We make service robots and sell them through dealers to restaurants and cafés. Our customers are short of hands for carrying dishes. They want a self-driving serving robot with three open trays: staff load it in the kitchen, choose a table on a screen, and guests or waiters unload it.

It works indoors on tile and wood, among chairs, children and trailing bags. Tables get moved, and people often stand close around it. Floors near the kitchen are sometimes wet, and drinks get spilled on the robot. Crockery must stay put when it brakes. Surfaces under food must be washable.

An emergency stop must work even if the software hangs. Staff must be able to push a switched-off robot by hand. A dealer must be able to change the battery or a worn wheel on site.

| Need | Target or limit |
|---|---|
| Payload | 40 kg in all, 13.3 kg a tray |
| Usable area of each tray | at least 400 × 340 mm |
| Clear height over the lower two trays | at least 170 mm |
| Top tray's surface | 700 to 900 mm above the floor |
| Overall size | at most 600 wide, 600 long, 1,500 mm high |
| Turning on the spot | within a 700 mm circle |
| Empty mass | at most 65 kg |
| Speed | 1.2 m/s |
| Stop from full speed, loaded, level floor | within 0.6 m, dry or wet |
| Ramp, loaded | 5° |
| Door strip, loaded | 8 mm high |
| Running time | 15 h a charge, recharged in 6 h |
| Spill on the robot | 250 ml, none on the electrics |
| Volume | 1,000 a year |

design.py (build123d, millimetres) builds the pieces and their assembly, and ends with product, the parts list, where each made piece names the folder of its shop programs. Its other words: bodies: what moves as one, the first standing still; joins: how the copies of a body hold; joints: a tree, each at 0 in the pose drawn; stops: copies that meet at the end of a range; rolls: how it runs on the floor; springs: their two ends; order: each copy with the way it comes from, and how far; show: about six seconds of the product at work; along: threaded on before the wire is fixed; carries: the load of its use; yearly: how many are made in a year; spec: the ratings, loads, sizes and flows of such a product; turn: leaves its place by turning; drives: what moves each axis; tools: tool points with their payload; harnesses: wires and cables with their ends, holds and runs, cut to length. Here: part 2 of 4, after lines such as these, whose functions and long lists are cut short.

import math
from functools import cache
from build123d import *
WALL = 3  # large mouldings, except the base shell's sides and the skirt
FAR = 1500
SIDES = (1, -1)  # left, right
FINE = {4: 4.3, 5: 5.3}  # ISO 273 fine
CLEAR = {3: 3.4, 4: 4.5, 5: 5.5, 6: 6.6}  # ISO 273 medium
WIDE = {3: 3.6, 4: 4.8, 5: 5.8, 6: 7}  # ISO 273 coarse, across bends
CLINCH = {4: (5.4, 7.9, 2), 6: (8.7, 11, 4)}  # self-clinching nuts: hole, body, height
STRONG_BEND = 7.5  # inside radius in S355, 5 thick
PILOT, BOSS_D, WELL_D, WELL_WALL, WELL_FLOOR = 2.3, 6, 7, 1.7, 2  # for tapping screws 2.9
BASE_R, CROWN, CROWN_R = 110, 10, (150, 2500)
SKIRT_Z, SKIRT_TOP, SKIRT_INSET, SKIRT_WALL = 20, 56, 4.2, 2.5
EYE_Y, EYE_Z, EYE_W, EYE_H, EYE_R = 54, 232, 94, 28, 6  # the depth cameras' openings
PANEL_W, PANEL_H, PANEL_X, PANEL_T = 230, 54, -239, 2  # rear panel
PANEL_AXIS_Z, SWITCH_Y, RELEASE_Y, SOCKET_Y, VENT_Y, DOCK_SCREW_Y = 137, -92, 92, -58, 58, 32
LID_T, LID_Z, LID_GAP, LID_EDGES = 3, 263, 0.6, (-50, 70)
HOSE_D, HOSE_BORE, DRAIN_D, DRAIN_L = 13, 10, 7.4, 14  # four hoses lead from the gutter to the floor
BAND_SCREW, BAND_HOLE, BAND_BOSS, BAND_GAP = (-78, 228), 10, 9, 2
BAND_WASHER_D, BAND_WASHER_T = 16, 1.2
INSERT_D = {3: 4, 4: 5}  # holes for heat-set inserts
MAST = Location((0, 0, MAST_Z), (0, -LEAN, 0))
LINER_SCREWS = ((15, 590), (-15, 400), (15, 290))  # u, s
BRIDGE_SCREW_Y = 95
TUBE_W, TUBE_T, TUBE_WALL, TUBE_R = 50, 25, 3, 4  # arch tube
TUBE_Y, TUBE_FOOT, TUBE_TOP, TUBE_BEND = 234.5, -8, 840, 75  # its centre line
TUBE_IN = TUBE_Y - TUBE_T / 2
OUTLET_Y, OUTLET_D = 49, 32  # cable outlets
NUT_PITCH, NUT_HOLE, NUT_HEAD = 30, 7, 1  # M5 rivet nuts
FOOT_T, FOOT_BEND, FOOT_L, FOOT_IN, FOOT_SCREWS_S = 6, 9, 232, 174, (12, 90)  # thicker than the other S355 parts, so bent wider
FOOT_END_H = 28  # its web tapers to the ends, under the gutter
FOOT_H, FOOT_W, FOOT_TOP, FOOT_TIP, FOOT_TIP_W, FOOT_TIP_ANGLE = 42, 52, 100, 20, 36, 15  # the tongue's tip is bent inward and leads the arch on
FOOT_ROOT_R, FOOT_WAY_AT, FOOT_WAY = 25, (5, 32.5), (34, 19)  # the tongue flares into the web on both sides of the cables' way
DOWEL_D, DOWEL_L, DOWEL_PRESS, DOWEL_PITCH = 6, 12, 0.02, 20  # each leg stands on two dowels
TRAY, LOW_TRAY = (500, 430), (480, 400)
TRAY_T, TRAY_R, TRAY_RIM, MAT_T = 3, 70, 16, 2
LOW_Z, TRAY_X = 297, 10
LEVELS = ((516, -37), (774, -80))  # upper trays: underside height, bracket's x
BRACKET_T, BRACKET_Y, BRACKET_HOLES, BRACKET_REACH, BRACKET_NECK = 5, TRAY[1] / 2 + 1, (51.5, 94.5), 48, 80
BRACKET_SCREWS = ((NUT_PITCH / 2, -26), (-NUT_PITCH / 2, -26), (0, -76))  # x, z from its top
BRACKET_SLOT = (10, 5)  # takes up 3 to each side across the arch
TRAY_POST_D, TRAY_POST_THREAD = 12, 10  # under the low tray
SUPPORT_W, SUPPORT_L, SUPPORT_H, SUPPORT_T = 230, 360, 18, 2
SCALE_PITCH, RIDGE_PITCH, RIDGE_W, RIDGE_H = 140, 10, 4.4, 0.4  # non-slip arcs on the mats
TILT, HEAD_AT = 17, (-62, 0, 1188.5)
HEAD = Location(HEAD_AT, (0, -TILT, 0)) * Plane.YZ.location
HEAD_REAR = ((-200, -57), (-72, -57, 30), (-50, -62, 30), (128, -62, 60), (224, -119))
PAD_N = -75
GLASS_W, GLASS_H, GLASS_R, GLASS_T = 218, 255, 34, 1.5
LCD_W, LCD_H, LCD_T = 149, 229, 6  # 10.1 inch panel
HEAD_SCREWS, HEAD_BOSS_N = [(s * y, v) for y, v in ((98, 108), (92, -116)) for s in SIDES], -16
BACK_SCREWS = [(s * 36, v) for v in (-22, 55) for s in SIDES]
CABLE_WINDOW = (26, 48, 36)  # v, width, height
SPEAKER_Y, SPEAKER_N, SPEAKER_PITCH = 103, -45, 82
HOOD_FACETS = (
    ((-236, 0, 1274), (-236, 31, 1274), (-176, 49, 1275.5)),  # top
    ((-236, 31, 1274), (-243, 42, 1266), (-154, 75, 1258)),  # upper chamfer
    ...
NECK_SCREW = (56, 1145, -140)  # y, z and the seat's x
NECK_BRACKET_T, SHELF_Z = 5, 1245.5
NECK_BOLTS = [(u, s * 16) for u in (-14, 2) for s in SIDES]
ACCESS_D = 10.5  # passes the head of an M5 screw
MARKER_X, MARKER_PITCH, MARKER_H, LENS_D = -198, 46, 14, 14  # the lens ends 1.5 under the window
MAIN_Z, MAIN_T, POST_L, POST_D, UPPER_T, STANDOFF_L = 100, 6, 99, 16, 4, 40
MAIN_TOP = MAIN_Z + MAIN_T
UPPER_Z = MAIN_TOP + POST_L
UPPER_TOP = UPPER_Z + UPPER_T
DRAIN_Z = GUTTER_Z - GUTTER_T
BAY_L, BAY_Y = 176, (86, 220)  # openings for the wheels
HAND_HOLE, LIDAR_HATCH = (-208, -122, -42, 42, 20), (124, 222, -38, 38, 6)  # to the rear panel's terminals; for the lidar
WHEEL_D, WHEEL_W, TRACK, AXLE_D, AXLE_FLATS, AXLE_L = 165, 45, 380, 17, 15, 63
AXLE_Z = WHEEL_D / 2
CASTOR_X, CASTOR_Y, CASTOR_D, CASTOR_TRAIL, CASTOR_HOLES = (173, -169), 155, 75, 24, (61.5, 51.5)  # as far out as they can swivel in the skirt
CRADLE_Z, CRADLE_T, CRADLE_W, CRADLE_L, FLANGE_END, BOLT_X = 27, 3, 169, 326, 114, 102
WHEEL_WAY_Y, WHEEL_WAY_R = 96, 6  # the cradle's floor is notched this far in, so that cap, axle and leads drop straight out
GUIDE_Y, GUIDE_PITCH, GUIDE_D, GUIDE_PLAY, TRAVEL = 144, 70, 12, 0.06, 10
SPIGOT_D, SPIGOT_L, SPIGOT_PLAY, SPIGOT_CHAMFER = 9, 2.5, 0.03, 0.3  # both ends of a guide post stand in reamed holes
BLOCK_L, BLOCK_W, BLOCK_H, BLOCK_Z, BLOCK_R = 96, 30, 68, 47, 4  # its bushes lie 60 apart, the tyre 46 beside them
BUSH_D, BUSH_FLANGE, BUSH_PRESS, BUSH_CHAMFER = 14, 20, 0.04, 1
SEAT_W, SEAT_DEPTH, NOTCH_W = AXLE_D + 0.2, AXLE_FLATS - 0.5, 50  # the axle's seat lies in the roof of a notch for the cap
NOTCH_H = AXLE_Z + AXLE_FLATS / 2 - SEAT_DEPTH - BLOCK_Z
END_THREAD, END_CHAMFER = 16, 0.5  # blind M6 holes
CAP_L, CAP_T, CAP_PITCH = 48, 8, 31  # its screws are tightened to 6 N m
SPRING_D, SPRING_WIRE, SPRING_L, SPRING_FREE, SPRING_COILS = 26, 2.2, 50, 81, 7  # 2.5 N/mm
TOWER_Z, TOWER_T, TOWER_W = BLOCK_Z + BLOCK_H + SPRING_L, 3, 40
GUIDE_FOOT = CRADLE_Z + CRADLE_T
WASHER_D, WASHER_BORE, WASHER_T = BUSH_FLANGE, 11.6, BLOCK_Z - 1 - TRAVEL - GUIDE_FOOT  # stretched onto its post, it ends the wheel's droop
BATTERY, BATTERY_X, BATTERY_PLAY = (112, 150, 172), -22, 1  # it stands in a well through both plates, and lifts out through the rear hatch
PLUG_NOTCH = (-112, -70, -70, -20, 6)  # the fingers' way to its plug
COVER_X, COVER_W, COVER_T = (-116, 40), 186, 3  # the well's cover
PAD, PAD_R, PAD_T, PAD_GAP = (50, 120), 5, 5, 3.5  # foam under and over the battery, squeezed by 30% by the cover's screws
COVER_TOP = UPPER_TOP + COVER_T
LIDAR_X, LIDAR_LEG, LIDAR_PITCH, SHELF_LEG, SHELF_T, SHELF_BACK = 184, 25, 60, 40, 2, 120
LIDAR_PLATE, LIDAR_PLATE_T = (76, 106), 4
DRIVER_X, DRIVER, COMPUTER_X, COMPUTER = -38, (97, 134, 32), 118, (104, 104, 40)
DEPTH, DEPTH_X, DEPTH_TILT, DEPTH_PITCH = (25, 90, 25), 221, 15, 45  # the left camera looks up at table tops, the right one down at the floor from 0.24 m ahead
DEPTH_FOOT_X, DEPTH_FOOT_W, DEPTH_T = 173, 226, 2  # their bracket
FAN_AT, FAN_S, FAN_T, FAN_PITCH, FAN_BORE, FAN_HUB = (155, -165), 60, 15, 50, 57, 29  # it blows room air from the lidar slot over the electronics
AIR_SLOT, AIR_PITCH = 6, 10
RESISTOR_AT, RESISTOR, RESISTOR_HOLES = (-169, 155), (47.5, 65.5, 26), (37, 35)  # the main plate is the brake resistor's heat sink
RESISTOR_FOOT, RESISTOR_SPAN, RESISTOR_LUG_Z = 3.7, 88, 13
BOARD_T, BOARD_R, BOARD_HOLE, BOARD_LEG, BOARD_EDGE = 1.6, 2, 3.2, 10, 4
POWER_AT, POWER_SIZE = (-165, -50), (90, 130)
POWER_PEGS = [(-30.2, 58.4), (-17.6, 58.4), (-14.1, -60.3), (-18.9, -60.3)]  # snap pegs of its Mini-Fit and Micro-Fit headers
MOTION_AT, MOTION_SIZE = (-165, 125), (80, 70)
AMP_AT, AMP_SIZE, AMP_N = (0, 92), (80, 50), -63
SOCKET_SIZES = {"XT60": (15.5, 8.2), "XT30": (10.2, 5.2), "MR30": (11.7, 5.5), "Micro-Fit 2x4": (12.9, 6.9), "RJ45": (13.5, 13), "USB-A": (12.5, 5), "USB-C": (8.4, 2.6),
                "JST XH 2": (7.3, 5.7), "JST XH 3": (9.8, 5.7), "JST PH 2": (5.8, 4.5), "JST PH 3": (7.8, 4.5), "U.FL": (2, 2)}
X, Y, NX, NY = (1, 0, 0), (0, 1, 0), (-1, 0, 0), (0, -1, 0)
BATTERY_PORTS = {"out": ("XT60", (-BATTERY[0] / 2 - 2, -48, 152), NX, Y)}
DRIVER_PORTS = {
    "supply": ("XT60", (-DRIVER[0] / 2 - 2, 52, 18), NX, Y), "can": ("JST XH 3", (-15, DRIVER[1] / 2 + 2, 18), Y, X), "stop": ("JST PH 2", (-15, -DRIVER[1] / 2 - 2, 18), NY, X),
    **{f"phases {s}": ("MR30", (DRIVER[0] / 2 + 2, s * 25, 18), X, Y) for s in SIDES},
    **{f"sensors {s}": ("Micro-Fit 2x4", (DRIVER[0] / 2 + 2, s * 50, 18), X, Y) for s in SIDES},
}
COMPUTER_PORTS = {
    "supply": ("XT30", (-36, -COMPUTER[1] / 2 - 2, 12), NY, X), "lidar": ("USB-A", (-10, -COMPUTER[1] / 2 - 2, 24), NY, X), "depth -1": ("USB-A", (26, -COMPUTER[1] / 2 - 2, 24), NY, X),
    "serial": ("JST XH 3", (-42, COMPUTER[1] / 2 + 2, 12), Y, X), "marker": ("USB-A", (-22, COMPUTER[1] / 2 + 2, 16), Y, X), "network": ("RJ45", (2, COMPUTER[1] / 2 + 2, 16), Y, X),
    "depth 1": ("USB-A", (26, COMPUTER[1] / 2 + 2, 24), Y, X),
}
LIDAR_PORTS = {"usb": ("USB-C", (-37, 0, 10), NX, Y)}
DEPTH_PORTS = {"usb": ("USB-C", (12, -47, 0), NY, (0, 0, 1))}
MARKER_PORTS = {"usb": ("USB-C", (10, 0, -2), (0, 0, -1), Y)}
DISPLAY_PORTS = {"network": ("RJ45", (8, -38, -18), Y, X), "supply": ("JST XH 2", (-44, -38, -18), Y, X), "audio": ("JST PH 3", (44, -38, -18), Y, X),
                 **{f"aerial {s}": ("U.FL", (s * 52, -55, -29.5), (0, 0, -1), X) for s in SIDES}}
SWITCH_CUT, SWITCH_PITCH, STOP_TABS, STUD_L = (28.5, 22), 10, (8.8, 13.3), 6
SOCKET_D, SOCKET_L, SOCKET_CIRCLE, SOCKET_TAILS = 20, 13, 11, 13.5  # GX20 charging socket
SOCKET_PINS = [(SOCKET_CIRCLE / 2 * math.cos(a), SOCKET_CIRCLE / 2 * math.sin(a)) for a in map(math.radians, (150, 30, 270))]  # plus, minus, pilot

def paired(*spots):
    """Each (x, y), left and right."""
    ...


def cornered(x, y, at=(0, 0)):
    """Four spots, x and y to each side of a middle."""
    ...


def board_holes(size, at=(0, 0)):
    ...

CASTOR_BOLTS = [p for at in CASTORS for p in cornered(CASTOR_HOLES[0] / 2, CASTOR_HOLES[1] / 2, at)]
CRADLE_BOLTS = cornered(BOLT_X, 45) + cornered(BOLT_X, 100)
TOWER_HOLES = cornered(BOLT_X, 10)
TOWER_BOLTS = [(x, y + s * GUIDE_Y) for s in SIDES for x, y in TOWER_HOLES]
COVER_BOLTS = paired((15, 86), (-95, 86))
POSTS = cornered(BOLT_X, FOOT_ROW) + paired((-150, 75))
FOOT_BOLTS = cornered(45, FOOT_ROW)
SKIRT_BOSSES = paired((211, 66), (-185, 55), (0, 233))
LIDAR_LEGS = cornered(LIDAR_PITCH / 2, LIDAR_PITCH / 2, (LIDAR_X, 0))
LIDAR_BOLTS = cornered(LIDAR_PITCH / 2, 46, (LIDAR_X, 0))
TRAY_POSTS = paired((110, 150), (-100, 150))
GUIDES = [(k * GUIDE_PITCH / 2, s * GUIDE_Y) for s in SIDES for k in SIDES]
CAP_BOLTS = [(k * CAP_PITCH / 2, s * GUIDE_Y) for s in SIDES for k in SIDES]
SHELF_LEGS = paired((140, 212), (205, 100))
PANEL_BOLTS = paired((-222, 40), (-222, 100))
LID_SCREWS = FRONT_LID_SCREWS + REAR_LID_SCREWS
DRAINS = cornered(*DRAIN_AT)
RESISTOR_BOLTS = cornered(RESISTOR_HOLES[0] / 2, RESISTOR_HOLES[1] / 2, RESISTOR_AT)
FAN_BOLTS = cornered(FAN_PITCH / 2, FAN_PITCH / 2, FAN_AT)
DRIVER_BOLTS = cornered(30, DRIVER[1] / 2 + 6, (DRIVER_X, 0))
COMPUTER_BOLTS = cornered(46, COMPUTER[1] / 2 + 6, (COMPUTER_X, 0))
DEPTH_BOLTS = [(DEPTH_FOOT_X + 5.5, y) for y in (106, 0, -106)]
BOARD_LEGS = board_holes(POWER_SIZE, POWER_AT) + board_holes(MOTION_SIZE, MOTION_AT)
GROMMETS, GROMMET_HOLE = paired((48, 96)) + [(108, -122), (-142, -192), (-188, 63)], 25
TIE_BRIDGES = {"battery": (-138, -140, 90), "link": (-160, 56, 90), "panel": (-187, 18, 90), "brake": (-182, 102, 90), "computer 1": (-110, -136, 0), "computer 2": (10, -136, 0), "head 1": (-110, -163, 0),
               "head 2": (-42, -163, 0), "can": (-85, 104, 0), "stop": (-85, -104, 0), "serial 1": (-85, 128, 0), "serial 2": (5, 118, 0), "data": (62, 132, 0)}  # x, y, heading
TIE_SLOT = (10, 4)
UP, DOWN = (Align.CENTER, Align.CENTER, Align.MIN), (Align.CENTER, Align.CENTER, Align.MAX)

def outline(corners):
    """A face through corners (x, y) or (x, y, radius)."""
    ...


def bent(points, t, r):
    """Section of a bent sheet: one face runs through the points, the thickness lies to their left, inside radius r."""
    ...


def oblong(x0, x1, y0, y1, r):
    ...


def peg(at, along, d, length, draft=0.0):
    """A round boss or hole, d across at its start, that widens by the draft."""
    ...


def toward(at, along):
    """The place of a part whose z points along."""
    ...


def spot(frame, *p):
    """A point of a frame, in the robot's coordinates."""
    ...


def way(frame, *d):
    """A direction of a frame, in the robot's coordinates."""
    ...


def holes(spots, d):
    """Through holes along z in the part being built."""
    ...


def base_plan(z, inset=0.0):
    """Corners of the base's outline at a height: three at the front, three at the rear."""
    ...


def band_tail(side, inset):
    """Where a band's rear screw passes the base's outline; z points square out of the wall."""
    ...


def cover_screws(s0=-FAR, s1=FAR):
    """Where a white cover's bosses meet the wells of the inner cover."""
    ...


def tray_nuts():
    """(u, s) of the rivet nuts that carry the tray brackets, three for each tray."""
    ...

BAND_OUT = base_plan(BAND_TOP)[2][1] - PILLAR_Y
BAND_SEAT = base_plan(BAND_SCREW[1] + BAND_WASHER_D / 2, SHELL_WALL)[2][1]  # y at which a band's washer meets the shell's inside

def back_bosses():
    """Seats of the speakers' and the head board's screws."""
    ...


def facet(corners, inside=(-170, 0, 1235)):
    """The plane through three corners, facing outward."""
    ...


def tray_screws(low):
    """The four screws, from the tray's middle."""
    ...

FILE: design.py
def ridges(length, width, r):
    """Low ridges in overlapping fans of arcs, over a rounded rectangle."""
    fans = [(j * SCALE_PITCH / 2, (i + j % 2 / 2) * SCALE_PITCH) for j in range(-5, 5) for i in range(-2, 3)]
    reach, step, arcs = 0.65 * SCALE_PITCH, 3, []
    on_mat = lambda x, y: math.hypot(max(abs(x) - length / 2 + r, 0), max(abs(y) - width / 2 + r, 0)) < r - 6
    for k, (x, y) in enumerate(fans):
        for radius in range(2 * RIDGE_PITCH, int(reach), RIDGE_PITCH):
            ring = {a: (x + radius * math.cos(math.radians(a)), y + radius * math.sin(math.radians(a))) for a in range(-180, 180, step)}
            seen = [a for a, p in ring.items() if on_mat(*p) and all(math.dist(p, other) > reach + RIDGE_W for other in fans[:k])]
            section = Plane.XZ * outline([(radius - RIDGE_W / 2, MAT_T), (radius + RIDGE_W / 2, MAT_T), (radius, MAT_T + RIDGE_H)])
            for a, b in zip([a for a in seen if a - step not in seen], [a for a in seen if a + step not in seen]):
                if math.radians(b - a) * radius > 20:
                    arcs.append(Location((x, y, 0), (0, 0, a)) * Solid.revolve(section, b - a, Axis.Z))
                    arcs += [Location((x, y, 0), (0, 0, end)) * Solid.make_loft([section.outer_wire(), Vertex(radius, run_out, MAT_T)], ruled=True) for end, run_out in ((a, -3), (b, 3))]
    return arcs


def make_mat(low=False):
    length, width = (size - 15 for size in (LOW_TRAY if low else TRAY))
    with BuildPart() as mat:
        with BuildSketch():
            RectangleRounded(length, width, TRAY_R - 10)
        extrude(amount=MAT_T)
        add(ridges(length, width, TRAY_R - 10))
    return mat.part


def make_low_mat():
    return make_mat(low=True)


def make_tray_bracket():
    """Origin: top of the bracket, on the face that bears on the spacers."""
    neck, toe = BRACKET_NECK / 2, BRACKET_SCREWS[2][1] - 9
    with BuildPart() as bracket:
        with BuildSketch(Plane.YZ):
            add(bent([(0, toe), (0, 0), (-BRACKET_REACH - 12, 0)], BRACKET_T, STRONG_BEND))
        extrude(amount=BRACKET_HOLES[1] + 12, both=True)
        with BuildSketch():  # a neck that hides behind the pillar, and a wide palm under the tray
            half = [(neck, 1), (neck, -22, 11), (BRACKET_HOLES[1] + 10, 12 - BRACKET_REACH, 5), (BRACKET_HOLES[1] + 10, -BRACKET_REACH - 10, 5)]
            add(outline(half + [(-c[0], *c[1:]) for c in half[::-1]]))
        extrude(amount=toe, mode=Mode.INTERSECT)
        with BuildSketch(Plane.XZ):  # the leg tapers, and leaves the pillar covers' screws free
            half = [(FAR, 1), (FAR, -BRACKET_T - 1), (neck, -BRACKET_T - 1), (neck, -15, 3), (28, -19, 4), (10, toe, 6)]
            add(outline(half + [(-c[0], *c[1:]) for c in half[::-1]]))
        extrude(amount=100, mode=Mode.INTERSECT)
        with BuildSketch():
            with Locations(*[(k * x, -BRACKET_REACH) for x in BRACKET_HOLES for k in SIDES]):
                SlotOverall(*BRACKET_SLOT, rotation=90)
        extrude(amount=-BRACKET_T, mode=Mode.SUBTRACT)
        add([peg((x, 0, z), (0, -1, 0), FINE[5], BRACKET_T) for x, z in BRACKET_SCREWS], mode=Mode.SUBTRACT)
    return bracket.part


def make_tray_support():
    """A shallow channel from bracket to bracket, with the holes of both upper trays."""
    with BuildPart() as support:
        with BuildSketch(Plane.XZ):
            add(bent([(SUPPORT_W / 2, -SUPPORT_H), (SUPPORT_W / 2, 0), (-SUPPORT_W / 2, 0), (-SUPPORT_W / 2, -SUPPORT_H)], SUPPORT_T, SUPPORT_T))
        extrude(amount=SUPPORT_L / 2, both=True)
        holes([p for x in BRACKET_HOLES for p in cornered(x, BRACKET_Y - BRACKET_REACH)], CLEAR[5])
    return support.part


def make_tray_post():
    length = LOW_Z - UPPER_TOP
    with BuildPart() as post:
        Cylinder(TRAY_POST_D / 2, length, align=UP)
        chamfer(post.edges().filter_by(GeomType.CIRCLE), END_CHAMFER)
        add([peg((0, 0, 0), (0, 0, 1), 6, END_THREAD), peg((0, 0, length), (0, 0, -1), 4, TRAY_POST_THREAD)], mode=Mode.SUBTRACT)
    return post.part


# ---------------------------------------------------------------- frame


def foot_nuts():
    return [(k * NUT_PITCH / 2, s) for s in FOOT_SCREWS_S for k in SIDES]


def foot_dowels():
    return [(k * DOWEL_PITCH / 2, TUBE_FOOT - DOWEL_D / 2) for k in SIDES]


def arch_holes():
    """Start, direction, diameter and depth of each hole in the arch."""
    legs = [((u, k * TUBE_IN, s), (0, k, 0), d, TUBE_WALL) for d, spots in ((NUT_HOLE, tray_nuts() + foot_nuts()), (3, LINER_SCREWS)) for u, s in spots for k in SIDES]
    under, over = TUBE_TOP - TUBE_T / 2, TUBE_TOP + TUBE_T / 2
    top = [((0, k * BRIDGE_SCREW_Y, under), (0, 0, 1), 3, TUBE_WALL) for k in SIDES] + [((0, k * OUTLET_Y, over), (0, 0, -1), OUTLET_D, TUBE_WALL) for k in SIDES]
    return legs + top + [((u, y, s), (0, 0, k), d, TUBE_WALL) for s, k, d in ((over, -1, CLEAR[5]), (under, 1, ACCESS_D)) for u, y in NECK_BOLTS]


def make_arch():
    """One bent tube makes both uprights and the bridge; the head's cables climb inside it."""
    with BuildPart() as arch:
        with BuildLine(Plane.YZ) as path:
            FilletPolyline((TUBE_Y, TUBE_FOOT), (TUBE_Y, TUBE_TOP), (-TUBE_Y, TUBE_TOP), (-TUBE_Y, TUBE_FOOT), radius=TUBE_BEND)
        with BuildSketch(Plane((0, TUBE_Y, TUBE_FOOT))):
            RectangleRounded(TUBE_W, TUBE_T, TUBE_R)
            RectangleRounded(TUBE_W - 2 * TUBE_WALL, TUBE_T - 2 * TUBE_WALL, TUBE_R - TUBE_WALL, mode=Mode.SUBTRACT)
        sweep(path=path.line)
        add([peg(*hole) for hole in arch_holes()], mode=Mode.SUBTRACT)
    return arch.part


@cache
def make_left_foot():
    """Origin: on the upper plate, under the face that bears on the arch's rivet nuts."""
    leaning = Location((0, 0, -UPPER_TOP)) * MAST
    on_arch = lambda u, s: spot(leaning, u, 0, s)[::2]
    root = lambda u: Axis(spot(leaning, u, 0, 0), way(leaning, 0, 0, 1)).intersect(Plane.XY.offset(FOOT_H)).X
    knee, tip = FOOT_TOP + FOOT_T, math.radians(FOOT_TIP_ANGLE)
    with BuildPart() as foot:
        with BuildSketch(Plane.YZ):
            add(bent([(FOOT_IN - TUBE_IN + NUT_HEAD, 0), (0, 0), (0, 200)], FOOT_T, FOOT_BEND))
        extrude(amount=FOOT_L / 2, both=True)
        with BuildSketch(Plane.XZ):  # the tongue leans with the pillar
            tongue = [(root(FOOT_W / 2), FOOT_H, FOOT_ROOT_R), (*on_arch(FOOT_W / 2, FOOT_TOP), 5), (*on_arch(-FOOT_W / 2, FOOT_TOP), 5), (root(-FOOT_W / 2), FOOT_H, FOOT_ROOT_R)]
            add(outline([(-FOOT_L / 2, 0), (FOOT_L / 2, 0), (FOOT_L / 2, FOOT_END_H, 8), *tongue, (-FOOT_L / 2, FOOT_END_H, 8)]))
            with Locations(FOOT_WAY_AT):  # the cables' way into the tube
                SlotOverall(*FOOT_WAY, mode=Mode.SUBTRACT)
            with Locations(*[on_arch(u, s) for u, s in foot_nuts()]):
                Circle(CLEAR[5] / 2, mode=Mode.SUBTRACT)
            with Locations(*[on_arch(u, s) for u, s in foot_dowels()]):
                Circle((DOWEL_D - DOWEL_PRESS) / 2, mode=Mode.SUBTRACT)
        extrude(amount=100, mode=Mode.INTERSECT)
        with BuildSketch(Plane(leaning * Plane.YZ.location)):
            add(bent([(0, FOOT_TOP - 1), (0, knee), (-FOOT_TIP * math.sin(tip), knee + FOOT_TIP * math.cos(tip))], FOOT_T, FOOT_BEND))
        extrude(amount=FOOT_TIP_W / 2, both=True)
        holes([(x, y - TUBE_IN + NUT_HEAD) for x, y in POSTS[:4] + FOOT_BOLTS if y > 0], WIDE[6])
    return foot.part


def make_right_foot():
    return mirror(make_left_foot(), Plane.XZ)


def on_pad(z, behind=0.0):
    """x of the head's pad, or of a plane behind it, at a height."""
    tilt = math.radians(TILT)
    return HEAD_AT[0] + (PAD_N - behind - (z - HEAD_AT[2]) * math.sin(tilt)) / math.cos(tilt)


def make_head_bracket():
    """Stands on the arch; carries the head on its web, the marker camera on its shelf and the neck on two tabs."""
    t, seat = NECK_BRACKET_T, TUBE_TOP + TUBE_T / 2
    heel, toe = Vector(spot(MAST, -24, 0, seat)), Axis(spot(MAST, 0, 0, seat), way(MAST, 1, 0, 0)).intersect(Plane(HEAD).offset(PAD_N))
    tab_x, tab_y, tab_z = NECK_SCREW[2] + t, NECK_SCREW[0], NECK_SCREW[1]
    knee = tab_z + (on_pad(tab_z) - tab_x) / math.tan(math.radians(TILT))
    with BuildPart() as bracket:
        with BuildSketch(Plane.XZ):
            add(bent([(heel.X, heel.Z), (toe.X, toe.Z), (on_pad(SHELF_Z), SHELF_Z), (MARKER_X - 24, SHELF_Z)], t, STRONG_BEND))
        extrude(amount=30, both=True)
        with BuildSketch(Plane(HEAD).offset(PAD_N)):  # the web widens between the bends
            half = [(30, -39), (45, -31), (45, 9), (tab_y + 6, 9), (tab_y + 6, 22), (45, 34), (45, 62), (30, 68)]
            add(outline(half + [(-y, v) for y, v in half[::-1]]))
        extrude(amount=-t)
        with BuildSketch(Plane.XZ.offset(tab_y), Plane.XZ.offset(-tab_y)):
            add(bent([(tab_x, tab_z - 10), (tab_x, knee), spot(HEAD, 0, 10, PAD_N)[::2]], t, t))
        extrude(amount=6, both=True)
        with BuildSketch(Plane(HEAD).offset(PAD_N)):
            with Locations(*BACK_SCREWS):
                Circle(2)
            with Locations((0, CABLE_WINDOW[0])):
                RectangleRounded(*CABLE_WINDOW[1:], 8)
        extrude(amount=-t, mode=Mode.SUBTRACT)
        add([peg(spot(MAST, u, y, seat), way(MAST, 0, 0, 1), 5, t) for u, y in NECK_BOLTS], mode=Mode.SUBTRACT)
        add([peg((tab_x, s * tab_y, tab_z), (-1, 0, 0), 4, t) for s in SIDES], mode=Mode.SUBTRACT)
        add([peg((x, y, SHELF_Z), (0, 0, -1), 3, t) for x, y in paired((MARKER_X - 8, MARKER_PITCH / 2))], mode=Mode.SUBTRACT)
        add(peg((MARKER_X + 10, 0, SHELF_Z), (0, 0, -1), 18, t), mode=Mode.SUBTRACT)  # the camera's plug
    return bracket.part


def battery_well(play):
    x, y = BATTERY[0] / 2 + play, BATTERY[1] / 2 + play
    return BATTERY_X - x, BATTERY_X + x, -y, y, 6


def make_main_plate():
    bays = [(-BAY_L / 2, BAY_L / 2, s * BAY_Y[0], s * BAY_Y[1], 6) for s in SIDES]
    with BuildPart() as plate:
        with BuildSketch():
            add(outline(base_plan(MAIN_TOP, 8)))
            add([outline(oblong(*opening)) for opening in (*bays, battery_well(BATTERY_PLAY), HAND_HOLE, LIDAR_HATCH)], mode=Mode.SUBTRACT)
        extrude(amount=MAIN_T)
        holes(CASTOR_BOLTS + CRADLE_BOLTS + TOWER_BOLTS, 6)
        holes(SKIRT_BOSSES + SHELF_LEGS + LIDAR_BOLTS + RESISTOR_BOLTS, 4)
        holes(POSTS, CLEAR[6])
        holes(PANEL_BOLTS, WIDE[4])
        holes(DRAINS, HOSE_D + 1)
    return plate.part


def make_upper_plate():
    with BuildPart() as plate:
        with BuildSketch():
            add(outline(base_plan(UPPER_TOP, 6)))
            for opening in (battery_well(2 * BATTERY_PLAY), PLUG_NOTCH):
                add(outline(oblong(*opening)), mode=Mode.SUBTRACT)
            for x, y, heading in TIE_BRIDGES.values():  # two slots leave a bridge for a cable tie
                with Locations(Location((x, y), heading)):
                    with GridLocations(0, 10, 1, 2):
                        SlotOverall(*TIE_SLOT, mode=Mode.SUBTRACT)
            for (x, y), lengths in ((FAN_AT, (36, 52, 56, 52, 36)), (POWER_AT, [60] * 9)):  # the air comes in under the fan, and leaves under the power board
                for k, length in enumerate(lengths):
                    with Locations((x, y + AIR_PITCH * (k - len(lengths) // 2))):
                        SlotOverall(length, AIR_SLOT, mode=Mode.SUBTRACT)
        extrude(amount=UPPER_T)
        holes(POSTS + TRAY_POSTS, CLEAR[6])
        holes(FOOT_BOLTS, CLINCH[6][0])
        holes(LID_SCREWS + COVER_BOLTS + COMPUTER_BOLTS + DEPTH_BOLTS + FAN_BOLTS, 4)
        holes(BOARD_LEGS, 3)
        holes(GROMMETS, GROMMET_HOLE)
        holes(DRAINS, HOSE_D + 1)
    return plate.part


def make_spacer_post():
    with BuildPart() as post:
        Cylinder(POST_D / 2, POST_L, align=UP)
        chamfer(post.edges().filter_by(GeomType.CIRCLE), END_CHAMFER)
        add([peg((0, 0, 0), (0, 0, 1), 6, END_THREAD), peg((0, 0, POST_L), (0, 0, -1), 6, END_THREAD)], mode=Mode.SUBTRACT)
    return post.part


def hat(half, rise, t, length):
    """A hat section along y whose flanges lie on z = 0; half and rise are measured inside."""
    points = [(-FLANGE_END, 0), (-half, 0), (-half, rise), (half, rise), (half, 0), (FLANGE_END, 0)]
    return Solid.extrude(Plane.XZ.offset(length / 2) * bent(points if rise > 0 else points[::-1], t, t), (0, length, 0))


def make_cradle():
    """Hangs under the main plate; the battery stands in it, and so do the guide posts."""
    with BuildPart() as cradle:
        add(hat(CRADLE_W / 2 - CRADLE_T, GUIDE_FOOT - MAIN_Z, CRADLE_T, CRADLE_L))
        holes(CRADLE_BOLTS, WIDE[6])
        holes(TOWER_BOLTS, 8.5)  # room for the tips of the screws above
        with BuildSketch():  # the wheels' ways out
            with Locations(*paired((0, CRADLE_L / 2))):
                RectangleRounded(NOTCH_W, CRADLE_L - 2 * WHEEL_WAY_Y, WHEEL_WAY_R)
        extrude(amount=-MAIN_Z, mode=Mode.SUBTRACT)
        holes(GUIDES, SPIGOT_D)  # H7
    return cradle.part


def make_battery_cover():
    """Holds the battery down, and carries the motor driver."""
    with BuildPart() as cover:
        with BuildSketch() as blank:
            with Locations((sum(COVER_X) / 2, 0)):
                Rectangle(COVER_X[1] - COVER_X[0], COVER_W)
            chamfer(blank.vertices(), 14)
        extrude(amount=COVER_T)
        holes(COVER_BOLTS, WIDE[4])
        holes(DRIVER_BOLTS, 4)
    return cover.part


def make_battery_pad():
    with BuildPart() as pad:
        with BuildSketch():
            RectangleRounded(*PAD, PAD_R)
        extrude(amount=PAD_T)
    return pad.part


def make_lidar_plate():
    """Under the main plate's hatch: the lidar comes out downward on it."""
    with BuildPart() as plate:
        with BuildSketch():
            RectangleRounded(*LIDAR_PLATE, 5)
        extrude(amount=LIDAR_PLATE_T)
        holes([(x - LIDAR_X, y) for x, y in LIDAR_LEGS], 4)
        holes([(x - LIDAR_X, y) for x, y in LIDAR_BOLTS], CLEAR[4])
    return plate.part


def make_lidar_shelf():
    """Floor and back wall of the lidar slot."""
    with BuildPart() as shelf:
        with BuildSketch(Plane.XZ):
            add(bent([(SHELF_BACK, 40), (SHELF_BACK, 0), (260, 0)], SHELF_T, SHELF_T))
        extrude(amount=250, both=True)
        with BuildSketch():
            add(outline([(SHELF_BACK - 5, -249), (229, -249, 100), (238, 0, CROWN_R[1]), (229, 249, 100), (SHELF_BACK - 5, 249)]))
        extrude(amount=40, mode=Mode.INTERSECT)
        holes([(LIDAR_X, 0)], 72)
        holes(SHELF_LEGS, CLEAR[4])
    return shelf.part


def depth_place(side):
    """The middle of a depth camera's back; it looks along x."""
    return Location((DEPTH_X, side * EYE_Y, EYE_Z), (0, -side * DEPTH_TILT, 0)) * Location((-DEPTH[0], 0, 0))


def make_camera_bracket():
    """A foot with a leaning tab for each camera."""
    with BuildPart() as bracket:
        with BuildSketch(Plane.XY.offset(UPPER_TOP)):
            add(outline(oblong(DEPTH_FOOT_X, DEPTH_FOOT_X + 11, -DEPTH_FOOT_W / 2, DEPTH_FOOT_W / 2, 3)))
        extrude(amount=DEPTH_T)
        for s in SIDES:
            back = depth_place(s)
            root = Axis(back.position, way(back, 0, 0, 1)).intersect(Plane.XY.offset(UPPER_TOP))
            with BuildSketch(Plane.XZ.offset(-s * EYE_Y)):
                add(bent([(DEPTH_FOOT_X, UPPER_TOP), (root.X, UPPER_TOP), spot(back, 0, 0, 10)[::2]], DEPTH_T, DEPTH_T))
            extrude(amount=DEPTH[1] / 2, both=True)
            add([back * peg((0, k * DEPTH_PITCH / 2, 0), NX, CLEAR[3], DEPTH_T) for k in SIDES], mode=Mode.SUBTRACT)
        holes(DEPTH_BOLTS, CLEAR[4])
    return bracket.part


def make_rear_panel():
    """Origin: on the main plate, in the panel's outer face."""
    z = PANEL_AXIS_Z - MAIN_TOP
    with BuildPart() as panel:
        with BuildSketch(Plane.XZ):
            add(bent([(0, PANEL_H), (0, 0), (26, 0)], PANEL_T, PANEL_T))
        extrude(amount=PANEL_W / 2, both=True)
        holes([(x - PANEL_X, y) for x, y in PANEL_BOLTS], CLINCH[4][0])
        with BuildSketch(Plane.YZ):
            with Locations((SWITCH_Y, z), (RELEASE_Y, z)):
                Rectangle(SWITCH_CUT[0] + 0.2, SWITCH_CUT[1])  # 0.2 longer in a panel over 1.5 thick
            with Locations((SOCKET_Y, z), (0, z)):  # GX20 socket, and the docking contacts' tabs
                Circle(SOCKET_D / 2 + 0.1)
            with Locations((DOCK_SCREW_Y, z), (-DOCK_SCREW_Y, z)):
                Circle(CLEAR[3] / 2)
            for k, length in enumerate((18, 28, 32, 28, 18)):  # the warm air's way out
                with Locations((VENT_Y, z + 6.5 * (k - 2))):
                    SlotOverall(length, 4.2)
        extrude(amount=PANEL_T, mode=Mode.SUBTRACT)
    return panel.part


def make_board(size, pegs=()):
    with BuildPart() as board:
        with BuildSketch():
            RectangleRounded(*size, BOARD_R)
        extrude(amount=BOARD_T)
        holes(board_holes(size), BOARD_HOLE)
        if pegs:
            holes(pegs, 3)
    return board.part


def make_power_board():
    return make_board(POWER_SIZE, POWER_PEGS)


def make_motion_board():
    return make_board(MOTION_SIZE)


def make_head_board():
    return make_board(AMP_SIZE)


# ---------------------------------------------------------------- suspension


def make_guide_post():
    """Origin: the end of its lower spigot."""
    length = TOWER_Z - GUIDE_FOOT + 2 * SPIGOT_L
    with BuildPart() as post:
        Cylinder((SPIGOT_D - SPIGOT_PLAY) / 2, length, align=UP)
        with Locations((0, 0, SPIGOT_L)):
            Cylinder((GUIDE_D - GUIDE_PLAY) / 2, TOWER_Z - GUIDE_FOOT, align=UP)
        rims = post.edges().filter_by(GeomType.CIRCLE)
        chamfer(rims.group_by(SortBy.RADIUS)[-1] + rims.group_by(Axis.Z)[0] + rims.group_by(Axis.Z)[-1], SPIGOT_CHAMFER)
        add([peg((0, 0, 0), (0, 0, 1), 6, END_THREAD), peg((0, 0, length), (0, 0, -1), 6, END_THREAD)], mode=Mode.SUBTRACT)
    return post.part


def make_axle_block():
    with BuildPart() as body:
        with BuildSketch():
            RectangleRounded(BLOCK_L, BLOCK_W, BLOCK_R)
        extrude(amount=BLOCK_H)
        holes([(k * GUIDE_PITCH / 2, 0) for k in SIDES], BUSH_D)  # H7
        chamfer(body.edges().filter_by(GeomType.CIRCLE).filter_by(lambda e: abs(e.radius - BUSH_D / 2) < 0.01), BUSH_CHAMFER)
        Box(NOTCH_W, BLOCK_W, NOTCH_H, align=UP, mode=Mode.SUBTRACT)
        Box(SEAT_W, BLOCK_W, NOTCH_H + SEAT_DEPTH, align=UP, mode=Mode.SUBTRACT)  # the axle stands 0.5 proud of its seat, so the cap squeezes it
        add([peg((k * CAP_PITCH / 2, 0, NOTCH_H), (0, 0, 1), 6, END_THREAD) for k in SIDES], mode=Mode.SUBTRACT)
    return body.part


def make_axle_cap():
    with BuildPart() as cap:
        with BuildSketch():
            RectangleRounded(CAP_L, BLOCK_W, 3)
        extrude(amount=CAP_T)
        holes([(k * CAP_PITCH / 2, 0) for k in SIDES], CLEAR[6])
    return cap.part


def make_spring_tower():
    with BuildPart() as tower:
        add(hat(BAY_L / 2 - 4, TOWER_Z - MAIN_TOP, TOWER_T, TOWER_W))
        holes(TOWER_HOLES, WIDE[6])
        holes([(0, 0)], CLEAR[6])
        holes([(k * GUIDE_PITCH / 2, 0) for k in SIDES], SPIGOT_D)  # H7
        with BuildSketch():  # for the motor leads' tie
            with GridLocations(0, TOWER_W - 13, 1, 2):
                SlotOverall(*TIE_SLOT)
        extrude(amount=TOWER_Z, mode=Mode.SUBTRACT)
    return tower.part


def make_ring(outside, bore, length):
    with BuildPart() as ring:
        Cylinder(outside / 2, length, align=UP)
        holes([(0, 0)], bore)
    return ring.part


def make_wheel_spring():
    return make_ring(SPRING_D, SPRING_D - 2 * SPRING_WIRE, SPRING_L)


def make_droop_washer():
    return make_ring(WASHER_D, WASHER_BORE, WASHER_T)


# ---------------------------------------------------------------- bought units


def turned(profile):
    """A body of revolution about z through (r, z)."""
    with BuildPart() as body:
        with BuildSketch(Plane.XZ):
            add(outline(profile))
        revolve(axis=Axis.Z)
    return body.part


# Hub motor: z runs outboard from the middle of the tyre, y is up
DRUM_R, DRUM_HALF, GAP_R, STACK_HALF, BEARING_R, BEARING_Z = 65, 21, 55, 12, 17.5, (-23, 11)  # 6003 bearings

def make_motor_axle():
    with BuildPart() as axle:
        add(turned([(0, -AXLE_L), (AXLE_D / 2, -AXLE_L), (AXLE_D / 2, BEARING_Z[0] + 10), (11, BEARING_Z[0] + 10), (11, BEARING_Z[1]), (AXLE_D / 2, BEARING_Z[1]), (AXLE_D / 2, DRUM_HALF), (0, DRUM_HALF)]))
        with Locations(*[(0, s * (AXLE_FLATS / 2 + 2), -AXLE_L) for s in SIDES]):
            Box(AXLE_D, 4, BLOCK_W + 2, align=UP, mode=Mode.SUBTRACT)
        add(peg((0, 0, -AXLE_L), (0, 0, 1), 9, 1.5), mode=Mode.SUBTRACT)  # mouth of the leads' potted bore
    return axle.part


def make_motor_stator():
    with BuildPart() as stator:
        add(turned([(11, -3), (36, -3), (36, -STACK_HALF), (GAP_R - 0.3, -STACK_HALF), (GAP_R - 0.3, STACK_HALF), (36, STACK_HALF), (36, 3), (11, 3)]))
        with PolarLocations(GAP_R - 4, 27):
            Box(14, 2.5, 2 * STACK_HALF, mode=Mode.SUBTRACT)
    return stator.part


def make_motor_encoder():
    return turned([(11, 3), (30, 3), (30, 8), (11, 8)])


def make_motor_drum():
    ring = GAP_R + 3.3
    return turned([(0, DRUM_HALF + 1), (15, DRUM_HALF + 1), (15, DRUM_HALF), (BEARING_R, DRUM_HALF), (BEARING_R, BEARING_Z[1]), (23, BEARING_Z[1]), (23, DRUM_HALF - 4), (ring, DRUM_HALF - 4),
                   (ring, 4 - DRUM_HALF), (DRUM_R, 4 - DRUM_HALF), (DRUM_R, DRUM_HALF), (28, DRUM_HALF), (22, DRUM_HALF + 4), (0, DRUM_HALF + 4)])


def make_motor_magnets():
    return turned([(GAP_R + 0.3, -STACK_HALF), (GAP_R + 3.3, -STACK_HALF), (GAP_R + 3.3, STACK_HALF), (GAP_R + 0.3, STACK_HALF)])


def make_motor_cover():
    z = BEARING_Z[0]
    return turned([(15, z - 2), (22, z - 2), (28, -DRUM_HALF), (DRUM_R, -DRUM_HALF), (DRUM_R, 4 - DRUM_HALF), (23, 4 - DRUM_HALF), (23, z + 10), (BEARING_R, z + 10), (BEARING_R, z), (15, z)])


def make_tyre():
    with BuildPart() as tyre:
        add(turned([(DRUM_R, -WHEEL_W / 2), (WHEEL_D / 2, -WHEEL_W / 2, 8), (WHEEL_D / 2, WHEEL_W / 2, 8), (DRUM_R, WHEEL_W / 2)]))
        with Locations((0, 0, -8), (0, 0, 8)):
            Torus(WHEEL_D / 2 + 0.3, 1.8, mode=Mode.SUBTRACT)
    return tyre.part


# Castor: the plate's top is z = 0, the wheel trails at -x
CASTOR_AXLE = (-CASTOR_TRAIL, 0, CASTOR_D / 2 - MAIN_Z)


def make_castor_plate():
    with BuildPart() as plate:
        with BuildSketch():
            RectangleRounded(77, 67, 6)
        extrude(amount=-2.5)
        holes(cornered(CASTOR_HOLES[0] / 2, CASTOR_HOLES[1] / 2), 8.2)  # sized for M8; flanged M6 screws find a full diameter of thread in the main plate
        add(turned([(0, -2.5), (18, -2.5), (23, -6.9), (5, -6.9), (5, -14.1), (7.5, -14.1), (5, -16.5), (0, -16.5)]))  # upper race and king pin
    return plate.part


def make_castor_fork():
    x, _, z = CASTOR_AXLE
    with BuildPart() as fork:
        with BuildSketch(Plane.YZ):
            add(bent([(18.5, -80), (18.5, -11.5), (-18.5, -11.5), (-18.5, -80)], 2.5, 3.5))
        extrude(amount=60, both=True)
        with BuildSketch(Plane.XZ):
            add(outline([(25, -11), (-25, -11), (x - 14, z - 10, 8), (x + 3, z - 10, 8), (25, -20)]))
        extrude(amount=30, both=True, mode=Mode.INTERSECT)
        add(turned([(0, -11.5), (25, -11.5), (23, -7), (0, -7)]))  # lower race
        holes([(0, 0)], 10.2)
        add(peg((x, -23, z), (0, 1, 0), 8, 46))
        add([peg((x, s * 18.5, z), (0, s, 0), 13, 5) for s in SIDES])
    return fork.part


def make_castor_wheel():
    half = [(4.1, 15.8), (9, 15.8), (9, 5), (25, 5), (25, 12.5), (CASTOR_D / 2, 12.5, 4)]
    return turned(half + [(c[0], -c[1], *c[2:]) for c in half[::-1]])


def make_guide_bush():
    # ISO 3547; drawn without its butt joint
    r = (BUSH_D + BUSH_PRESS) / 2
    return turned([(GUIDE_D / 2, 1), (BUSH_FLANGE / 2, 1), (BUSH_FLANGE / 2, 0), (r, 0), (r, -7.4), (r - 0.2, -8), (GUIDE_D / 2, -8)])


def make_bump_buffer():
    return turned([(0, -10), (3, -10), (3, 0), (14, 0), (11, TRAVEL - SPRING_L, 3), (0, TRAVEL - SPRING_L)])


def make_battery():
    with BuildPart() as battery:
        Box(*BATTERY, align=UP)
        fillet(battery.edges().filter_by(Axis.Z), 6)
        with Locations((0, 0, BATTERY[2])):  # a flush handle across a recess
            Box(70, 90, 24, align=DOWN, mode=Mode.SUBTRACT)
            Box(20, 90, 6, align=DOWN)
        sockets(BATTERY_PORTS)
    return battery.part


def sockets(ports):
    """The shrouds of a unit's sockets, 2 proud of its case."""
    for kind, at, out, row in ports.values():
        wide, high = SOCKET_SIZES[kind]
        with Locations(Plane(at, x_dir=row, z_dir=out)):
            Box(wide + 2.4, high + 2.4, 2, align=DOWN)
            Box(wide + 0.4, high + 0.4, 6, align=DOWN, mode=Mode.SUBTRACT)
            Box(0.6 * wide, 1, 6, align=DOWN)  # contacts


def make_finned_box(size, bolts, x, ports):
    """A cased unit with cooling fins on top, on a base plate with four holes."""
    with BuildPart() as unit:
        Box(*size, align=UP)
        Box(size[0], size[1] + 24, 3, align=UP)
        holes([(a - x, b) for a, b in bolts], CLEAR[4])
        with Locations((0, 0, size[2])):
            with GridLocations(0, 10, 1, int(size[1] / 10) - 1):
                Box(size[0], 6, 8, mode=Mode.SUBTRACT)
        sockets(ports)
    return unit.part


def make_motor_driver():
    return make_finned_box(DRIVER, DRIVER_BOLTS, DRIVER_X, DRIVER_PORTS)


def make_computer():
    return make_finned_box(COMPUTER, COMPUTER_BOLTS, COMPUTER_X, COMPUTER_PORTS)


def make_lidar():
    """Its rotor spins under the round hood, in the plane of the slot."""
    with BuildPart() as lidar:
        with BuildSketch():
            RectangleRounded(LIDAR_PITCH + 12, LIDAR_PITCH + 12, 6)
        extrude(amount=3)
        add(turned([(0, 3), (36, 3), (36, 18), (33, 19), (32, 45, 3), (0, 45)]))
        holes(cornered(LIDAR_PITCH / 2, LIDAR_PITCH / 2), CLEAR[4])
        sockets(LIDAR_PORTS)
    return lidar.part


def make_depth_camera():
    """Origin: the middle of its back; it looks along x."""
    with BuildPart() as camera:
        with BuildSketch(Plane.YZ):
            RectangleRounded(*DEPTH[1:], 6)
        extrude(amount=DEPTH[0])
        add([peg((DEPTH[0], y, 0), (-1, 0, 0), d, 1) for y, d in ((-32, 9), (-15, 10), (10, 12), (32, 10))], mode=Mode.SUBTRACT)
        add([peg((0, s * DEPTH_PITCH / 2, 0), (1, 0, 0), 3, 6) for s in SIDES], mode=Mode.SUBTRACT)
        sockets(DEPTH_PORTS)
    return camera.part


def make_marker_camera():
    with BuildPart() as camera:
        Box(40, 36, MARKER_H, align=UP)
        with Locations((-8, 0)):
            Box(12, MARKER_PITCH + 10, 2, align=UP)
        holes(paired((-8, MARKER_PITCH / 2)), CLEAR[3])
        Cylinder(LENS_D / 2, 28, align=UP)  # lens, in a ring of infrared lamps
        with PolarLocations(13, 8):
            Cylinder(2.5, 22, align=UP)
        sockets(MARKER_PORTS)
    return camera.part


def make_screen_glass():
    with BuildPart() as glass:
        with BuildSketch():
            RectangleRounded(GLASS_W, GLASS_H, GLASS_R)
        extrude(amount=-GLASS_T)
    return glass.part


def make_display():
    """The panel, with its computer on its back."""
    with BuildPart() as display:
        with Locations((0, 0, -GLASS_T)):
            Box(LCD_W, LCD_H, LCD_T, align=DOWN)
        with Locations((0, -75, -GLASS_T - LCD_T)):
            Box(120, 70, 20, align=DOWN)
        sockets(DISPLAY_PORTS)
    return display.part


def make_speaker():
    """A closed box on two ears; its oval cone faces x."""
    with BuildPart() as speaker:
        Box(18, 70, 35, align=UP)
        Box(10, SPEAKER_PITCH + 9, 2, align=UP)
        holes(paired((0, SPEAKER_PITCH / 2)), CLEAR[3])
        with BuildSketch(Plane.YZ.offset(9)):
            with Locations((0, 17.5)):
                SlotOverall(60, 28)
        extrude(amount=-3, taper=50, mode=Mode.SUBTRACT)
    return speaker.part


def make_aerial():
    with BuildPart() as aerial:
        Box(12, 40, 1, align=UP)
    return aerial.part


def make_stop_body():
    return turned([(0, 0), (6.7, 0), (6.7, 5), (10, 5, 1.2), (10, 0), (8, 0), (8, -9.5), (0, -9.5)])


def make_stop_head():
    with BuildPart() as head:
        add(turned([(0, 4), (6.6, 4), (6.6, 9), (9.5, 9), (10.5, 14), (15, 18), (15, 22, 2), (0, 24)]))
        with Locations((0, 0, 20)):  # finger notches for the twist release
            with PolarLocations(16.5, 10):
                Cylinder(2.5, 8, mode=Mode.SUBTRACT)
    return head.part


def make_stop_contacts():
    with BuildPart() as contacts:
        with Locations((0, 0, -9.5)):
            Box(18, 18, 18.5, align=DOWN)
        with Locations((0, 0, -28)):
            with GridLocations(*STOP_TABS, 2, 2):
                Box(2.8, 0.5, 6, align=DOWN)
    return contacts.part


def make_switch_housing(tabs):
    wide, high = SWITCH_CUT
    with BuildPart() as housing:
        Box(wide + 2.5, high + 3, 2.2, align=UP)
        Box(wide - 0.3, high - 0.3, 17, align=DOWN)
        with BuildSketch(Plane.XZ):  # snap wedges
            for k in SIDES:
                add(outline([(k * (wide / 2 - 0.2), -PANEL_T + 0.2), (k * (wide / 2 + 0.5), -PANEL_T - 0.8), (k * (wide / 2 - 0.2), -11)]))
        extrude(amount=5, both=True)
        with Locations((0, 0, -5.6)):
            Box(wide - 2.3, high - 1.7, 10, align=UP, mode=Mode.SUBTRACT)
        add(peg((0, 0.4 - high / 2, 1.1), (0, 1, 0), 1.3, high - 0.8), mode=Mode.SUBTRACT)
        with Locations(*[((1 - k) * SWITCH_PITCH, 0, -17) for k in range(tabs)]):
            Box(0.8, 6.3, 9, align=DOWN)
    return housing.part


def make_switch_rocker():
    wide, high = SWITCH_CUT
    with BuildPart() as rocker:
        with BuildSketch(Plane.XZ):
            add(outline([(0, 1.4), (wide / 2 - 1.9, 3.2), (wide / 2 - 1.9, -2), (1.9 - wide / 2, -2), (1.9 - wide / 2, 3.2)]))
        extrude(amount=high / 2 - 1, both=True)
        add(peg((0, 0.45 - high / 2, 0), (0, 1, 0), 1.2, high - 0.9))
    return rocker.part


def make_brake_resistor():
    """A finned aluminium case on two feet, with a solder lug at each end."""
    wide, long, high = RESISTOR
    with BuildPart() as resistor:
        Box(wide, long, RESISTOR_FOOT, align=UP)
        Box(high, long, high, align=UP)
        with Locations((0, 0, high)):
            with GridLocations(4, 0, 6, 1):
                Box(2, long, 4, mode=Mode.SUBTRACT)
        holes(cornered(RESISTOR_HOLES[0] / 2, RESISTOR_HOLES[1] / 2), 4.4)
        with Locations(toward((0, 0, RESISTOR_LUG_Z), Y)):
            Cylinder(8, long + 6)
            Cylinder(1.5, RESISTOR_SPAN)
    return resistor.part


def make_charge_socket():
    # Shell, insulating insert and pins are drawn as one
    r = SOCKET_D / 2
    with BuildPart() as socket:
        add(turned([(0, 1), (8.5, 1), (8.5, SOCKET_L), (r, SOCKET_L), (r, 0), (12, 0), (12, -2.5), (r, -2.5), (r, -8.5), (0, -8.5)]))
        add([peg((x, y, -SOCKET_TAILS), (0, 0, 1), 2.5, SOCKET_TAILS + SOCKET_L - 2) for x, y in SOCKET_PINS])
    return socket.part


def make_socket_nut():
    with BuildPart() as nut:
        with BuildSketch():
            RegularPolygon(11.5, 6, major_radius=False)
        extrude(amount=2)
        holes([(0, 0)], SOCKET_D)
    return nut.part


def make_dock_block():
    # Its two brass strips and their tabs are drawn in one with the insulating block
    with BuildPart() as dock:
        with BuildSketch():
            RectangleRounded(80, 40, 6)
        extrude(amount=8)
        add([peg((k * DOCK_SCREW_Y, 0, 0), (0, 0, 1), 3, 6) for k in SIDES], mode=Mode.SUBTRACT)
        with GridLocations(0, 7, 1, 2):
            Box(6.3, 0.8, 12, align=DOWN)
        with BuildSketch(Plane.XY.offset(8)):  # the two strips
            with GridLocations(0, 18, 1, 2):
                SlotOverall(68, 9)
        extrude(amount=2.5)
        fillet(dock.edges().group_by(Axis.Z)[-1], 1.5)
    return dock.part


def make_fan():
    # It blows along z. Frame and rotor are drawn as one
    with BuildPart() as fan:
        with BuildSketch():
            RectangleRounded(FAN_S, FAN_S, 4.2)
        extrude(amount=FAN_T)
        holes([(0, 0)], FAN_BORE)
        holes(cornered(FAN_PITCH / 2, FAN_PITCH / 2), FINE[4])
        with Locations((0, 0, FAN_T)):
            Cylinder(FAN_HUB / 2, FAN_T - 1, align=DOWN)
            with PolarLocations((FAN_BORE + FAN_HUB) / 4, 3, start_angle=180):
                Box(16, 3.8, 2.4, align=DOWN)
        with Locations((0, 0, 6.5)):
            with PolarLocations(20, 7):
                Box(14, 14, 0.9, rotation=(40, 0, 0))
    return fan.part


def make_grommet(hole, t, bore=None, lip=2):
    """Pushed in from one side, over its conical lip."""
    r, inside = hole / 2, (bore or hole - 6) / 2
    return turned([(inside, 2, 1), (r + 2.5, 2, 1), (r + 2.5, 0), (r, 0), (r, -t), (r + lip, -t), (r - 0.5, -t - 2), (inside, -t - 2, 1)])


def make_drain_hose():
    return make_ring(HOSE_D, HOSE_BORE, DRAIN_Z - SKIRT_Z - WALL - 1)


def make_dowel():
    with BuildPart() as dowel:
        Cylinder(DOWEL_D / 2, DOWEL_L, align=UP)
        chamfer(dowel.edges().filter_by(GeomType.CIRCLE), 0.6)
    return dowel.part


def make_flange_nut():
    with BuildPart() as nut:
        with BuildSketch():
            RegularPolygon(3.5, 6, major_radius=False)
        extrude(amount=4.6)
        add(turned([(0, 0), (5, 0), (5, 0.8), (3.4, 1.5), (0, 1.5)]))
        holes([(0, 0)], 4)
    return nut.part


def make_clinch_nut(d):
    hole, body, height = CLINCH[d]
    return turned([(d / 2, height), (body / 2, height), (body / 2, 0), (hole / 2, 0), (hole / 2, -0.9), (d / 2, -0.9)])


def make_insert(d):
    """Heat-set. Those in the shell stand proud, so that the bands' rear ends bear on them."""
    return turned([(d / 2, 0), (INSERT_D[d] / 2, 0), (INSERT_D[d] / 2, -4), (d / 2, -4)])


def make_rivet_nut():
    """M5, flat head; its neck grips the hole."""
    return turned([(2.8, NUT_HEAD), (5, NUT_HEAD), (5, 0), (NUT_HOLE / 2, 0), (NUT_HOLE / 2, -9.4), (3.1, -9.8), (2.5, -9.8), (2.5, -4.3), (2.8, -4.3)])


def make_standoff(d, length):
    with BuildPart() as standoff:
        with BuildSketch():
            RegularPolygon({3: 5.5, 4: 7}[d] / 2, 6, major_radius=False)
        extrude(amount=length)
        Cylinder(d / 2, STUD_L, align=DOWN)
        add(peg((0, 0, length), (0, 0, -1), d, 2 * d + 1), mode=Mode.SUBTRACT)
    return standoff.part


@cache
def make_screw(name):
    """A screw by its standard's name; the origin is under the head, or on top of a countersunk one."""
    kind, size = name.split()
    d, length = map(float, size.lstrip("M").split("x"))
    r, tip = d / 2, [(d / 2, 0.5 - length), (d / 2 - 0.5, -length), (0, -length)]
    if kind == "TAPPING":
        top, head, tip = 0.83 * d, [(0.62 * d, 0.83 * d), (0.95 * d, 0.48 * d), (0.95 * d, 0), (r, 0)], [(r, 0.8 * d - length), (0.1 * d, -length), (0, -length)]
    elif kind == "ISO10642":
        top, head = 0, [(1.12 * d, 0), (r, -0.62 * d)]
    elif kind == "ISO7380-2":
        top, head = 0.55 * d, [(0.4 * d, 0.55 * d), (0.83 * d, 0.2 * d), (1.13 * d, 0.2 * d), (1.13 * d, 0), (r, 0)]
    elif kind == "ISO4762":
        top, head = d, [(0.75 * d, d), (0.75 * d + 0.5, d - 0.5), (0.75 * d + 0.5, 0), (r, 0)]
    else:
        rim = {3: 5.7, 4: 7.6, 5: 9.5, 6: 10.5}[d] / 2
        top, head = 0.55 * d, [(0.4 * d, 0.55 * d), (0.9 * rim, 0.22 * d), (rim, 0.08 * d), (rim, 0), (r, 0)]
    with BuildPart() as screw:
        add(turned([(0, top), *head, *tip]))
        with BuildSketch(Plane.XY.offset(top)):
            if kind == "TAPPING":
                Rectangle(3, 0.7)
                Rectangle(0.7, 3)
            else:
                RegularPolygon((0.41 if kind == "ISO4762" else 0.31) * d, 6, major_radius=False)
        extrude(amount=-0.4 * d, mode=Mode.SUBTRACT)
    return screw.part


# ---------------------------------------------------------------- places

HALF_TURN = {1: Location(), -1: Location((0, 0, 0), (0, 0, 180))}
PILLARS = [MAST * HALF_TURN[s] for s in SIDES]
HUBS = [HALF_TURN[s] * Plane((0, TRACK / 2, AXLE_Z), x_dir=NX, z_dir=Y).location for s in SIDES]
CARRIERS = paired((0, GUIDE_Y))
BLOCK_TOP, CAP_Z = BLOCK_Z + BLOCK_H, AXLE_Z - AXLE_FLATS / 2 - CAP_T
PANEL = Plane((PANEL_X, 0, PANEL_AXIS_Z), x_dir=Y, z_dir=NX).location
LIDAR = Location((LIDAR_X, 0, MAIN_Z + LIDAR_LEG))
MARKER = Location((MARKER_X, 0, SHELF_Z))
WINDOW = Plane(HOOD_FACETS[0][0], x_dir=Vector(HOOD_FACETS[0][2]) - HOOD_FACETS[0][0] - Vector(0, HOOD_FACETS[0][2][1]), z_dir=facet(HOOD_FACETS[0]).z_dir).location
PADS = [Location((BATTERY_X, 0, z)) for z in (GUIDE_FOOT, UPPER_TOP - PAD_T)]
DEPTHS = [depth_place(1) * Location((0, 0, 0), (180, 0, 0)), depth_place(-1)]  # both sockets face outward
BAND_SEATS = [toward((BAND_SCREW[0], s * BAND_SEAT, BAND_SCREW[1]), (0, -s, 0)) for s in SIDES]
TRAY_SPOTS = [(0, LOW_Z)] + [(TRAY_X, z) for z, _ in LEVELS]
TRAY_BOLTS = [(TRAY_X + x, y) for x, y in tray_screws(low=False)]
AERIALS = [(s * 76, -102, HEAD_REAR[0][1] + WALL) for s in SIDES]


def standing(spots, z):
    return [Location((x, y, z)) for x, y in spots]


def hanging(spots, z):
    return [Location((x, y, z), (180, 0, 0)) for x, y in spots]


def inboard(spots, y):
    """On both pillars at (u, s), facing the robot's middle; left first."""
    return [MAST * toward((u, k * y, s), (0, -k, 0)) for k in SIDES for u, s in spots]


M3, M4, M6, FLANGED, TAPPING = "ISO7380 M3x6", "ISO7380 M4x8", "ISO7380 M6x10", "ISO7380-2 M6x10", "TAPPING 2.9x9.5"
SCREWS = {  # each kind of screw: its standard and its places
    "Cradle screw": (M6, hanging(CRADLE_BOLTS, MAIN_Z - CRADLE_T)),
    "Castor screw": (FLANGED, hanging(CASTOR_BOLTS, MAIN_Z - 2.5)),
    "Lower post screw": ("ISO7380 M6x16", hanging(POSTS, MAIN_Z)),
    "Upper post screw": ("ISO7380 M6x18", standing(POSTS[:4], UPPER_TOP + FOOT_T) + standing(POSTS[4:], UPPER_TOP)),
    "Lower guide screw": (FLANGED, hanging(GUIDES, CRADLE_Z)),
    "Upper guide screw": (FLANGED, standing(GUIDES, TOWER_Z + TOWER_T)),
    "Cap screw": ("ISO4762 M6x20", hanging(CAP_BOLTS, CAP_Z)),
    "Buffer screw": (M6, standing(CARRIERS, TOWER_Z + TOWER_T)),
    "Tower screw": (M6, standing(TOWER_BOLTS, MAIN_TOP + TOWER_T)),
    "Battery cover screw": ("ISO7380 M4x10", standing(COVER_BOLTS, COVER_TOP)),
    "Lidar screw": (M4, standing(LIDAR_LEGS, MAIN_Z + LIDAR_LEG + 3)),
    "Lidar plate screw": ("ISO7380 M4x10", hanging(LIDAR_BOLTS, MAIN_Z - LIDAR_PLATE_T)),
    "Shelf screw": (M4, standing(SHELF_LEGS, MAIN_TOP + SHELF_LEG + SHELF_T)),
    "Tray post screw": ("ISO7380 M6x16", hanging(TRAY_POSTS, UPPER_Z)),
    "Foot screw": ("ISO7380 M6x16", standing(FOOT_BOLTS, UPPER_TOP + FOOT_T)),
    "Case screw": (M4, standing(DRIVER_BOLTS, COVER_TOP + 3) + standing(COMPUTER_BOLTS, UPPER_TOP + 3)),
    "Board screw": (M3, standing(BOARD_LEGS, UPPER_TOP + BOARD_LEG + BOARD_T)),
    "Depth camera screw": (M3, [camera * toward((-DEPTH_T, s * DEPTH_PITCH / 2, 0), NX) for camera in DEPTHS for s in SIDES]),
    "Camera bracket screw": ("ISO7380 M4x6", standing(DEPTH_BOLTS, UPPER_TOP + DEPTH_T)),
    "Dock screw": (M3, [PANEL * p for p in hanging([(s * DOCK_SCREW_Y, 0) for s in SIDES], -PANEL_T)]),
    "Fan screw": ("ISO7380 M4x20", standing(FAN_BOLTS, UPPER_TOP + FAN_T)),
    "Resistor screw": (M4, standing(RESISTOR_BOLTS, MAIN_TOP + RESISTOR_FOOT)),
    "Panel screw": ("ISO7380 M4x10", hanging(PANEL_BOLTS, MAIN_Z)),
    "Skirt screw": (M4, hanging(SKIRT_BOSSES, MAIN_Z - WALL)),
    "Lid screw": ("ISO7380 M4x25", standing(LID_SCREWS, LID_Z + LID_T)),
    "Arch screw": ("ISO7380 M5x18", inboard(foot_nuts(), TUBE_IN - NUT_HEAD - FOOT_T)),
    "Head bracket screw": ("ISO7380 M5x8", [MAST * p for p in hanging(NECK_BOLTS, TUBE_TOP + TUBE_T / 2 - TUBE_WALL)]),
    "Marker camera screw": (M3, standing(paired((MARKER_X - 8, MARKER_PITCH / 2)), SHELF_Z + 2)),
    "Inner cover screw": (M3, inboard(LINER_SCREWS, TUBE_IN - 2.5)),
    "Cover screw": (TAPPING, [MAST * toward((u, k * (y - WELL_FLOOR), s), (0, -k, 0)) for k in SIDES for u, y, s in cover_screws()]),
    "Band screw": ("ISO7380 M4x6", [seat * Location((0, 0, BAND_WASHER_T)) for seat in BAND_SEATS]),
    "Band tail screw": ("ISO10642 M3x8", [band_tail(s, BAND_OUT) for s in SIDES]),
    "Bridge cover screw": (M3, [MAST * p for p in hanging(paired((0, BRIDGE_SCREW_Y)), TUBE_TOP - TUBE_T / 2 - 2.5)]),
    "Neck screw": (M4, [toward((NECK_SCREW[2] - WELL_FLOOR, s * NECK_SCREW[0], NECK_SCREW[1]), NX) for s in SIDES]),
    "Head back screw": (M4, [HEAD * p for p in standing(BACK_SCREWS, PAD_N + WALL)]),
    "Speaker screw": (TAPPING, [HEAD * Location((y, v, n + 2)) for y, v, n in back_bosses()[:4]]),
    "Head board screw": (TAPPING, [HEAD * Location((y, v, n + BOARD_T)) for y, v, n in back_bosses()[4:]]),
    "Head screw": (TAPPING, [HEAD * p for p in hanging(HEAD_SCREWS, HEAD_BOSS_N - WELL_FLOOR)]),
    "Bracket screw": ("ISO7380 M5x22", inboard(tray_nuts(), BRACKET_Y - BRACKET_T)),
    "Low tray screw": ("ISO10642 M4x10", standing(TRAY_POSTS, LOW_Z + TRAY_T)),
